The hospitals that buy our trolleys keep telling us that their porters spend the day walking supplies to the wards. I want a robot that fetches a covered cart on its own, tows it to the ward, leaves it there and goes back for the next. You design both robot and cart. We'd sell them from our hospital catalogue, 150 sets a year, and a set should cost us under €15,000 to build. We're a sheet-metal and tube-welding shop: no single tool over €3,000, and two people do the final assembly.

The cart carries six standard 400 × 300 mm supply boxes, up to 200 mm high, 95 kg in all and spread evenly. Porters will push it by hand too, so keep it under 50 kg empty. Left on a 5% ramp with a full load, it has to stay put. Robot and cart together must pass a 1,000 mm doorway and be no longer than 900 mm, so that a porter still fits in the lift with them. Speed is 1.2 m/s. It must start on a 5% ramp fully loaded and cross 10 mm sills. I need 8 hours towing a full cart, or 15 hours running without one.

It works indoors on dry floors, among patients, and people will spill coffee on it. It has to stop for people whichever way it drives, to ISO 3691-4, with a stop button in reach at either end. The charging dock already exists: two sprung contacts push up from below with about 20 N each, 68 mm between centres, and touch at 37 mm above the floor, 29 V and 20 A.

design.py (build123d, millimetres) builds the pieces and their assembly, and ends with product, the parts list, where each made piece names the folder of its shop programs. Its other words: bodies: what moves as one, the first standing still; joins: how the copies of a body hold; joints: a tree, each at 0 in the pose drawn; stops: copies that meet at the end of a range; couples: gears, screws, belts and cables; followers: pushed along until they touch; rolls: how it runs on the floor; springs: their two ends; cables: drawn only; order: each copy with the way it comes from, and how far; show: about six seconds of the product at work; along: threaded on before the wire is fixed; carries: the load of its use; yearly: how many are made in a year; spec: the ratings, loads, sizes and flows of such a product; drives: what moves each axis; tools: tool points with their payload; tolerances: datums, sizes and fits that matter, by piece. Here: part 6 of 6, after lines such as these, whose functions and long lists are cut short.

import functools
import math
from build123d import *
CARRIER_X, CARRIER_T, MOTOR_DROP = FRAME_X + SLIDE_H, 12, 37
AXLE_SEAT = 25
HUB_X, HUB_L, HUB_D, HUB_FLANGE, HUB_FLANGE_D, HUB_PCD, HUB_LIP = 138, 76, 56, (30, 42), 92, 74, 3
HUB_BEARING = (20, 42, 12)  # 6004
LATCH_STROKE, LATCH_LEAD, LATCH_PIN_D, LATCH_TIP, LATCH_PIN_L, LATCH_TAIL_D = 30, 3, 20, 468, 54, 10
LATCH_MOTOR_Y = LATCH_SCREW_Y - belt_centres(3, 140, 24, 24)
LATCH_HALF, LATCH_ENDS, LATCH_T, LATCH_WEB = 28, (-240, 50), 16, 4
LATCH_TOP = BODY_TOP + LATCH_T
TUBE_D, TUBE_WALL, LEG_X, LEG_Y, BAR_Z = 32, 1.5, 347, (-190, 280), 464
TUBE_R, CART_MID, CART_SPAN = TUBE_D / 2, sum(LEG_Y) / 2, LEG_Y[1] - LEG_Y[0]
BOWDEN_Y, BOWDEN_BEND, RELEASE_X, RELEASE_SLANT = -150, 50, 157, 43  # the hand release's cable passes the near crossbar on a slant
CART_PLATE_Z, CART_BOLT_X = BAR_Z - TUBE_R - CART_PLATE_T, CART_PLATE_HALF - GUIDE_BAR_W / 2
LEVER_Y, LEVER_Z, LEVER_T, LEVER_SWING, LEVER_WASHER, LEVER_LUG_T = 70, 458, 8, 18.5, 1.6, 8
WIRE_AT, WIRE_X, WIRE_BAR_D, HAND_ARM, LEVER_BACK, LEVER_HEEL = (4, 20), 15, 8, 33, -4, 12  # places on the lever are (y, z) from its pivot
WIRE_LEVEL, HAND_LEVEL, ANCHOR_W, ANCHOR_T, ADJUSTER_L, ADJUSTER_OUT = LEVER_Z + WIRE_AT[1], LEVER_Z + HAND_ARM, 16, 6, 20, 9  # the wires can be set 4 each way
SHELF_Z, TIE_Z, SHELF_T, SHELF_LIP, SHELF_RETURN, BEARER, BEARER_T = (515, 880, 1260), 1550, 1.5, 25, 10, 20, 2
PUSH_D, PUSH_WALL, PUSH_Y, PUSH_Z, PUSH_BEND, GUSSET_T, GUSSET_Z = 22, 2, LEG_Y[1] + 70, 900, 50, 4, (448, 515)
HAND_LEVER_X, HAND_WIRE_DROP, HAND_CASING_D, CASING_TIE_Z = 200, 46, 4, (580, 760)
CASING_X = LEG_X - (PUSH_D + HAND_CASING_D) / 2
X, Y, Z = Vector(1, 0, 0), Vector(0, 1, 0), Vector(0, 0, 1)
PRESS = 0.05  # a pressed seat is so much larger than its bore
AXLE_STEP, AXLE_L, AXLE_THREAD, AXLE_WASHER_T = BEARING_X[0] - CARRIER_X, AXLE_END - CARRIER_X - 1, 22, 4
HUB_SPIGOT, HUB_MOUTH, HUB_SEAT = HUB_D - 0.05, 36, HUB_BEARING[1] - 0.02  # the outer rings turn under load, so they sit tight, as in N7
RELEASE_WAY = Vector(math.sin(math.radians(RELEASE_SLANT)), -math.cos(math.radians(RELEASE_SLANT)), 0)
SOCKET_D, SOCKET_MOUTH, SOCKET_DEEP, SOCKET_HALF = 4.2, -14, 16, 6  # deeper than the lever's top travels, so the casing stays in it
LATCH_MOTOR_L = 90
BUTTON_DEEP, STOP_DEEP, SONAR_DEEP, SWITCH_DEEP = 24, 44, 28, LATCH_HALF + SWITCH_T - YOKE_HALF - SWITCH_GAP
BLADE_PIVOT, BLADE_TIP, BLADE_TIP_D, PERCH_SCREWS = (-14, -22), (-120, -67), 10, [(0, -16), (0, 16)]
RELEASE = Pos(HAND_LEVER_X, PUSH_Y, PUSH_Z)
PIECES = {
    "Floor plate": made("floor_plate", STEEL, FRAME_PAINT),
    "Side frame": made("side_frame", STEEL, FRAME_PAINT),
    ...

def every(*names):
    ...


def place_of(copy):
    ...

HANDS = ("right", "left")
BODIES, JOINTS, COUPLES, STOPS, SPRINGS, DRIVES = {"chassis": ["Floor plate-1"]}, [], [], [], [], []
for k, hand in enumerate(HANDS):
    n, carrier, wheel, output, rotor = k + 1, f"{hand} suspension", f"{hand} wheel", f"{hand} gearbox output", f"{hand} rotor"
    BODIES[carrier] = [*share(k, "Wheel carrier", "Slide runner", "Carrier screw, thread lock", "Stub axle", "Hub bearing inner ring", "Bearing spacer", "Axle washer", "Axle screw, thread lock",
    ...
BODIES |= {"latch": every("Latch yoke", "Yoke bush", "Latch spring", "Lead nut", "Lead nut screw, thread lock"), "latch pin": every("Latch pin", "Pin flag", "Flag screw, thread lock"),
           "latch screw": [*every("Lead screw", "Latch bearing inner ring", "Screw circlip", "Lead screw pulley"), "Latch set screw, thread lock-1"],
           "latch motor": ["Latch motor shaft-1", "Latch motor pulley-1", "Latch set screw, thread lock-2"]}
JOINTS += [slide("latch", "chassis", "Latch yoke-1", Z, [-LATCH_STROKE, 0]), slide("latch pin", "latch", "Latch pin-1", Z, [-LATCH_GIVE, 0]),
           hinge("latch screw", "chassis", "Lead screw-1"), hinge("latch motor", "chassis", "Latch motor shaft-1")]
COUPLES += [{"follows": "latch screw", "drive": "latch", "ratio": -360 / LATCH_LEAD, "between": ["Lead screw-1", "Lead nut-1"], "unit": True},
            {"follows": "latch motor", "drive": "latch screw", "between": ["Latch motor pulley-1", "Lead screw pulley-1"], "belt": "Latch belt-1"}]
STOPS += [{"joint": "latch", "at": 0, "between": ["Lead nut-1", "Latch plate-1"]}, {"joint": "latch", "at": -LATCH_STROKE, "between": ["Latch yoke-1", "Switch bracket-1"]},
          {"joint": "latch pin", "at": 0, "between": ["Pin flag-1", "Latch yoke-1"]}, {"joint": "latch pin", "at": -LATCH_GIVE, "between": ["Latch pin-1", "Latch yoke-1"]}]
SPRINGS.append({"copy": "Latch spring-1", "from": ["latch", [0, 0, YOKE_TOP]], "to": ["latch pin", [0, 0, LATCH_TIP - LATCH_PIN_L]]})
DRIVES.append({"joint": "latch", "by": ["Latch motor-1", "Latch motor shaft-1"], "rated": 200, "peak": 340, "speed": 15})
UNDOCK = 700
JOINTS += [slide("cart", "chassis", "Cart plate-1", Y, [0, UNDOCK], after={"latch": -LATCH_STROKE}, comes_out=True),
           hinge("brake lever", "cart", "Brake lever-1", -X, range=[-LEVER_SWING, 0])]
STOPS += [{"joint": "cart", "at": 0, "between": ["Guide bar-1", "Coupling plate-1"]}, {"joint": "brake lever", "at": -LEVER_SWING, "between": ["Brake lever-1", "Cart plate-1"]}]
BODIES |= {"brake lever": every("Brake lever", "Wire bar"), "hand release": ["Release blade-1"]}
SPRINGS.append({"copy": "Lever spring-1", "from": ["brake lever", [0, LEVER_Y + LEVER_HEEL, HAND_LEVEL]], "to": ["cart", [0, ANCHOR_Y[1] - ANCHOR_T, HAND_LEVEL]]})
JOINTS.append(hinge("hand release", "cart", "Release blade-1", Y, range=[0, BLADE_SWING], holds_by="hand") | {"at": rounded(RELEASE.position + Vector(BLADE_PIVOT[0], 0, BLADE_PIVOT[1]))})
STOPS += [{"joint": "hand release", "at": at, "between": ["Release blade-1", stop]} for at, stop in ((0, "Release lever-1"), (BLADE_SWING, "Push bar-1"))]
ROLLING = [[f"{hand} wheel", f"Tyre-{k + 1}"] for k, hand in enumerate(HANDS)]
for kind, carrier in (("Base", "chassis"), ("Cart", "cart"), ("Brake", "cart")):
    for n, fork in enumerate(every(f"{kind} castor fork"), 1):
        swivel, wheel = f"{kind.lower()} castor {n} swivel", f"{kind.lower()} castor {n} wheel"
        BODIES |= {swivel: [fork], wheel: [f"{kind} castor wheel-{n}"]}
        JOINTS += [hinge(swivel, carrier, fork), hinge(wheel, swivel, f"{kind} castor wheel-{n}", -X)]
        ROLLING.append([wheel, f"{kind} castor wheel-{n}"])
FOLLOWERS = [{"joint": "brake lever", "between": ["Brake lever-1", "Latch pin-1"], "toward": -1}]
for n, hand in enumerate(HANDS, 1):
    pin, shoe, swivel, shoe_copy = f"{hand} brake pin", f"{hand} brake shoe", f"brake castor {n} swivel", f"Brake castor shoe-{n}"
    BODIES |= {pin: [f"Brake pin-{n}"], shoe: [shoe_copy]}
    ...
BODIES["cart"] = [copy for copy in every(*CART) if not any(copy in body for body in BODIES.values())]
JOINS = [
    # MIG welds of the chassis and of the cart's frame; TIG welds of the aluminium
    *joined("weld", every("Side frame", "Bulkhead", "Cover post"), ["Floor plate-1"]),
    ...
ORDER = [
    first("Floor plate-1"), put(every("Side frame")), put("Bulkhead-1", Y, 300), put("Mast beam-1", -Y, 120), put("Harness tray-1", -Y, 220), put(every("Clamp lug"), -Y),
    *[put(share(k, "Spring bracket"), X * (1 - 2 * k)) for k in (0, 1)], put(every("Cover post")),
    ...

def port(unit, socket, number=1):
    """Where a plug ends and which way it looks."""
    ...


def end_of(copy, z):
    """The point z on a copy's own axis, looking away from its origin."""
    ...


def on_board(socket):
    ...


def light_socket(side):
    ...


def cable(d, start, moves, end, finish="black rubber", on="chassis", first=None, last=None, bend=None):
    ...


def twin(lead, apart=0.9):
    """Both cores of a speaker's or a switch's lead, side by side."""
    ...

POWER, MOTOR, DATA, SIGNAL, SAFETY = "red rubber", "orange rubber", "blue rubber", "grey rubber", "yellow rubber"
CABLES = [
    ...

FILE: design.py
    cable(3, end_of("Sonar head-2", -SONAR_DEEP), "y-309 x-109,y-230,z350 y-142,z343 y-36,z327 y-15,z347 y70 x-17,y83 x113,y143,z352 x110,y215,z355 x133,y226 y,z", on_board("sonar 3"), SIGNAL),
    cable(3, end_of("Sonar head-3", -SONAR_DEEP), "y-307 x105,y-235,z346 y-40,z334 y2,z343 y45,z340 x104,y290,z343 x127,z323 y,z", on_board("sonar 2"), SIGNAL),
    cable(3, end_of("Sonar head-4", -SONAR_DEEP), "y-313 x101,y-229,z350 y-44,z334 y-1,z346 y92,z339 y196,z347 x130,y252,z336 y,z", on_board("sonar 1"), SIGNAL),
    # latch
    cable(4, (Vector(-22, LATCH_MOTOR_Y, LATCH_TOP - LATCH_WEB - LATCH_MOTOR_L + 9), -X), "x-37 x-102,y-90,z341 x-118,y-40,z337 x-119,y11,z349 y19,z324 x-101,y32 y51,z336 x77,y135,z353 x109,y154,z345 y187,z343 x131,y196,z346 x127,y,z", on_board("latch"), MOTOR),
    cable(3, end_of("Limit switch-1", 22), "x61 x107,y99,z347 x113,y241,z352 x128,y,z", on_board("upper limit"), SIGNAL),
    cable(3, end_of("Limit switch-2", 22), "x61 x109,y92,z364 x112,z340 y196 x127,y,z", on_board("lower limit"), SIGNAL),
    cable(3, end_of("Limit switch-3", 22), "x60 x114,y67,z349 y160,z347 y201,z350 x132,y,z", on_board("latch pin"), SIGNAL),
    cable(3, end_of("Cart sensor-1", -34), "z364 y60,z356 x124,y123 x115,y150,z341 y181,z346 x132,y216,z321 x124,y,z", on_board("cart"), SIGNAL),
    # lights, speaker, and the control board's line to the computer
    cable(3, light_socket(1), "x190 x126,y255,z316 x124,y,z", on_board("right light"), SIGNAL),
    cable(3, light_socket(-1), "x-192 x-106,y132,z345 x-110,y218,z357 y,z374 x145 x124,z", on_board("left light"), SIGNAL),
    cable(2.5, end_of("Nose beacon-1", -14), "z360 x134,y232,z366 x154,y,z", port("Safety relay", "beacon"), SIGNAL),
    *twin(cable(3, port("Speaker", "sound"), "x148 x111,y-17,z357 y67 x56,y269,z325 x,z", port("Computer", "speaker"), SIGNAL)),
    cable(4, port("Computer", "board"), "y272 x90,z213 x142,y,z", on_board("computer"), DATA),
    # up the post, and in the console
    cable(5, port("Touch screen", "data"), "y-279 x-4,y-290,z1159 x-1,y-298,z318 x-64,y-267,z312 x-77,y-194,z319 x-94,y-107,z344 x-124,y-40,z363 x-117,y-20,z354 y191 x-98,y244,z345 x,y292,z", port("Computer", "screen"), DATA),
    cable(5, port("Radio", "data"), "x-41 x-3,y-278 x1,y-273,z326 x20,y-269,z308 x23,y-203,z307 x-114,y-49,z349 x-115,y224,z347 x-89,y292 x,y271,z", port("Computer", "radio"), DATA),
    cable(5, port("Panel module", "bus"), "x56 x1,y-286,z1176 x5,y-278,z307 x117,y-8,z352 y180 x139,y233,z340 x131,y,z", on_board("console"), SIGNAL),
    cable(2.5, end_of("Aerial-1", -10), "z1311 x,y,z1220", port("Radio", "left")),
    cable(2.5, end_of("Aerial-2", -10), "z1307 x,y,z1220", port("Radio", "right")),
    cable(2.5, end_of("Latch button-1", -BUTTON_DEEP), "y-245 x,y,z1224", port("Panel module", 0), SIGNAL),
    cable(2.5, end_of("Beacon-1", -14), "z1283 x,y", port("Panel module", 1), SIGNAL),
    cable(2.5, end_of("Pilot lamp-1", -16), "y-252 x,y,z1268", port("Panel module", 2), SIGNAL),
    cable(2.5, end_of("Off button-1", -BUTTON_DEEP), "y-288 x,y,z1220", port("Panel module", 3), SIGNAL),
    cable(2.5, end_of("Unlatch button-1", -BUTTON_DEEP), "y-298 x,y,z1224", port("Panel module", 4), SIGNAL),
    cable(2.5, end_of("Pilot lamp-2", -16), "y-300 y-270,z1215 x,y,z1228", port("Panel module", 5), SIGNAL),
]

# The cart's Bowden cables, in lined casings with no bend under R50. Each brake cable turns 200 degrees in all and the hand release's 375,
# so the hand lever asks 42 N at its tip with a friction of 0.1
def bowden(d, stop, moves, fitting, hook, load, casing_on, hook_on, load_on):
    """The casing from stop to fitting, and the wire inside it from hook to load."""
    return [cable(d, stop, moves, fitting, on="cart", first=casing_on, bend=BOWDEN_BEND), cable(1.2, (hook, stop[1]), moves, load, "steel", "cart", hook_on, load_on, BOWDEN_BEND)]


for n, side in ((1, 1), (2, -1)):
    loop = f"y-45 x{side * 280},y{BOWDEN_Y},z{BAR_Z + 4} x{side * 388} x,y,z280"
    CABLES += bowden(5, end_of(f"Cable stop-{n}", 18), loop, end_of(f"Brake adjuster-{n}", 18), Vector(side * WIRE_X, LEVER_Y + WIRE_AT[0] + WIRE_BAR_D / 2, WIRE_LEVEL),
                     end_of(f"Brake pin-{n}", 7), "cart", "brake lever", f"{HANDS[n - 1]} brake pin")


def on_liner(run):
    at = place_of("Crossbar liner-1").position + RELEASE_WAY * run
    return f"x{at.X:.1f},y{at.Y:.1f},z{at.Z:g}"


# The hand release's casing pushes the lever's top toward the far anchor, behind which the wire ends in a nipple; while the latch lifts the lever, its socket slides along the casing.
# It leaves the rack under the cover's hem and climbs the push bar outside
HAND_WIRE = RELEASE.position - Z * HAND_WIRE_DROP
CABLES += bowden(HAND_CASING_D, (Vector(0, LEVER_Y + SOCKET_MOUTH + SOCKET_DEEP, HAND_LEVEL), -Y), f"y-20 {on_liner(-50)} {on_liner(136)} x264,y-172,z488 x{CASING_X},y{PUSH_Y},z485 z",
                 (HAND_WIRE + X * 28, X), end_of("Cable stop-3", 29)[0], (HAND_WIRE + X * BLADE_PIVOT[0], X), "brake lever", "cart", "hand release")

product = {
    "name": "Hospital cart-towing delivery robot with its covered cart",
    "yearly": 150,
    "pieces": PIECES,
    "bodies": BODIES,
    "joins": JOINS,
    "joints": JOINTS,
    "stops": STOPS,
    "couples": COUPLES,
    "followers": FOLLOWERS,
    "springs": SPRINGS,
    "drives": DRIVES,
    "rolls": {"along": [0, 1, 0], "wheels": ROLLING},
    "tools": [{"on": "Shelf-1", "at": [0, CART_MID, SHELF_Z[0]], "payload_kg": 95}],
    "carries": [{"on": [shelf], "newtons": 320} for shelf in every("Shelf")],
    "tolerances": {  # the press fits of the drive units
        "Wheel carrier": {"features": [{"at": [0, 0, CARRIER_T / 2], "size": "H6"}]},
        "Stub axle": {"features": [{"at": [(AXLE_SEAT + PRESS) / 2, 0, CARRIER_T / 2], "size": "js6"}, {"at": [HUB_BEARING[0] / 2, 0, AXLE_STEP + 6], "size": "h6"}]},
        "Wheel hub": {"features": [{"at": [HUB_SEAT / 2, 0, HUB_L / 2], "size": "JS7"}]},
    },
    "cables": CABLES,
    "order": ORDER,
    "show": [
        {"move": {"roll": 500}, "seconds": 1.5},
        {"move": {"latch": -LATCH_STROKE}, "seconds": 0.8},
        {"move": {"roll": 500 - UNDOCK, "cart": UNDOCK}, "seconds": 1.5},
        {"move": {"roll": 500, "cart": 0}, "seconds": 1.5},
        {"move": {"latch": 0}, "seconds": 0.8},
        {"move": {"roll": 1000}, "seconds": 1.5},
    ],
    # The mass is an estimate: 81 kg of robot, 23 of cart base, 17 of rack, shelves and cover
    # The pack gives 1660 Wh down to its last tenth: the rated 15 hours with no cart, at a mean 110 W, and 9 hours towing a full cart without a pause, at 180 W
    "spec": {"grams": 121000, "volts": 25.6, "watts": 180, "run_hours": 15, "loads": [{"on": "Latch pin-1", "newtons": 520, "way": [0, -1, 0], "at": [0, 0, CART_PLATE_Z + 2]}]},
}
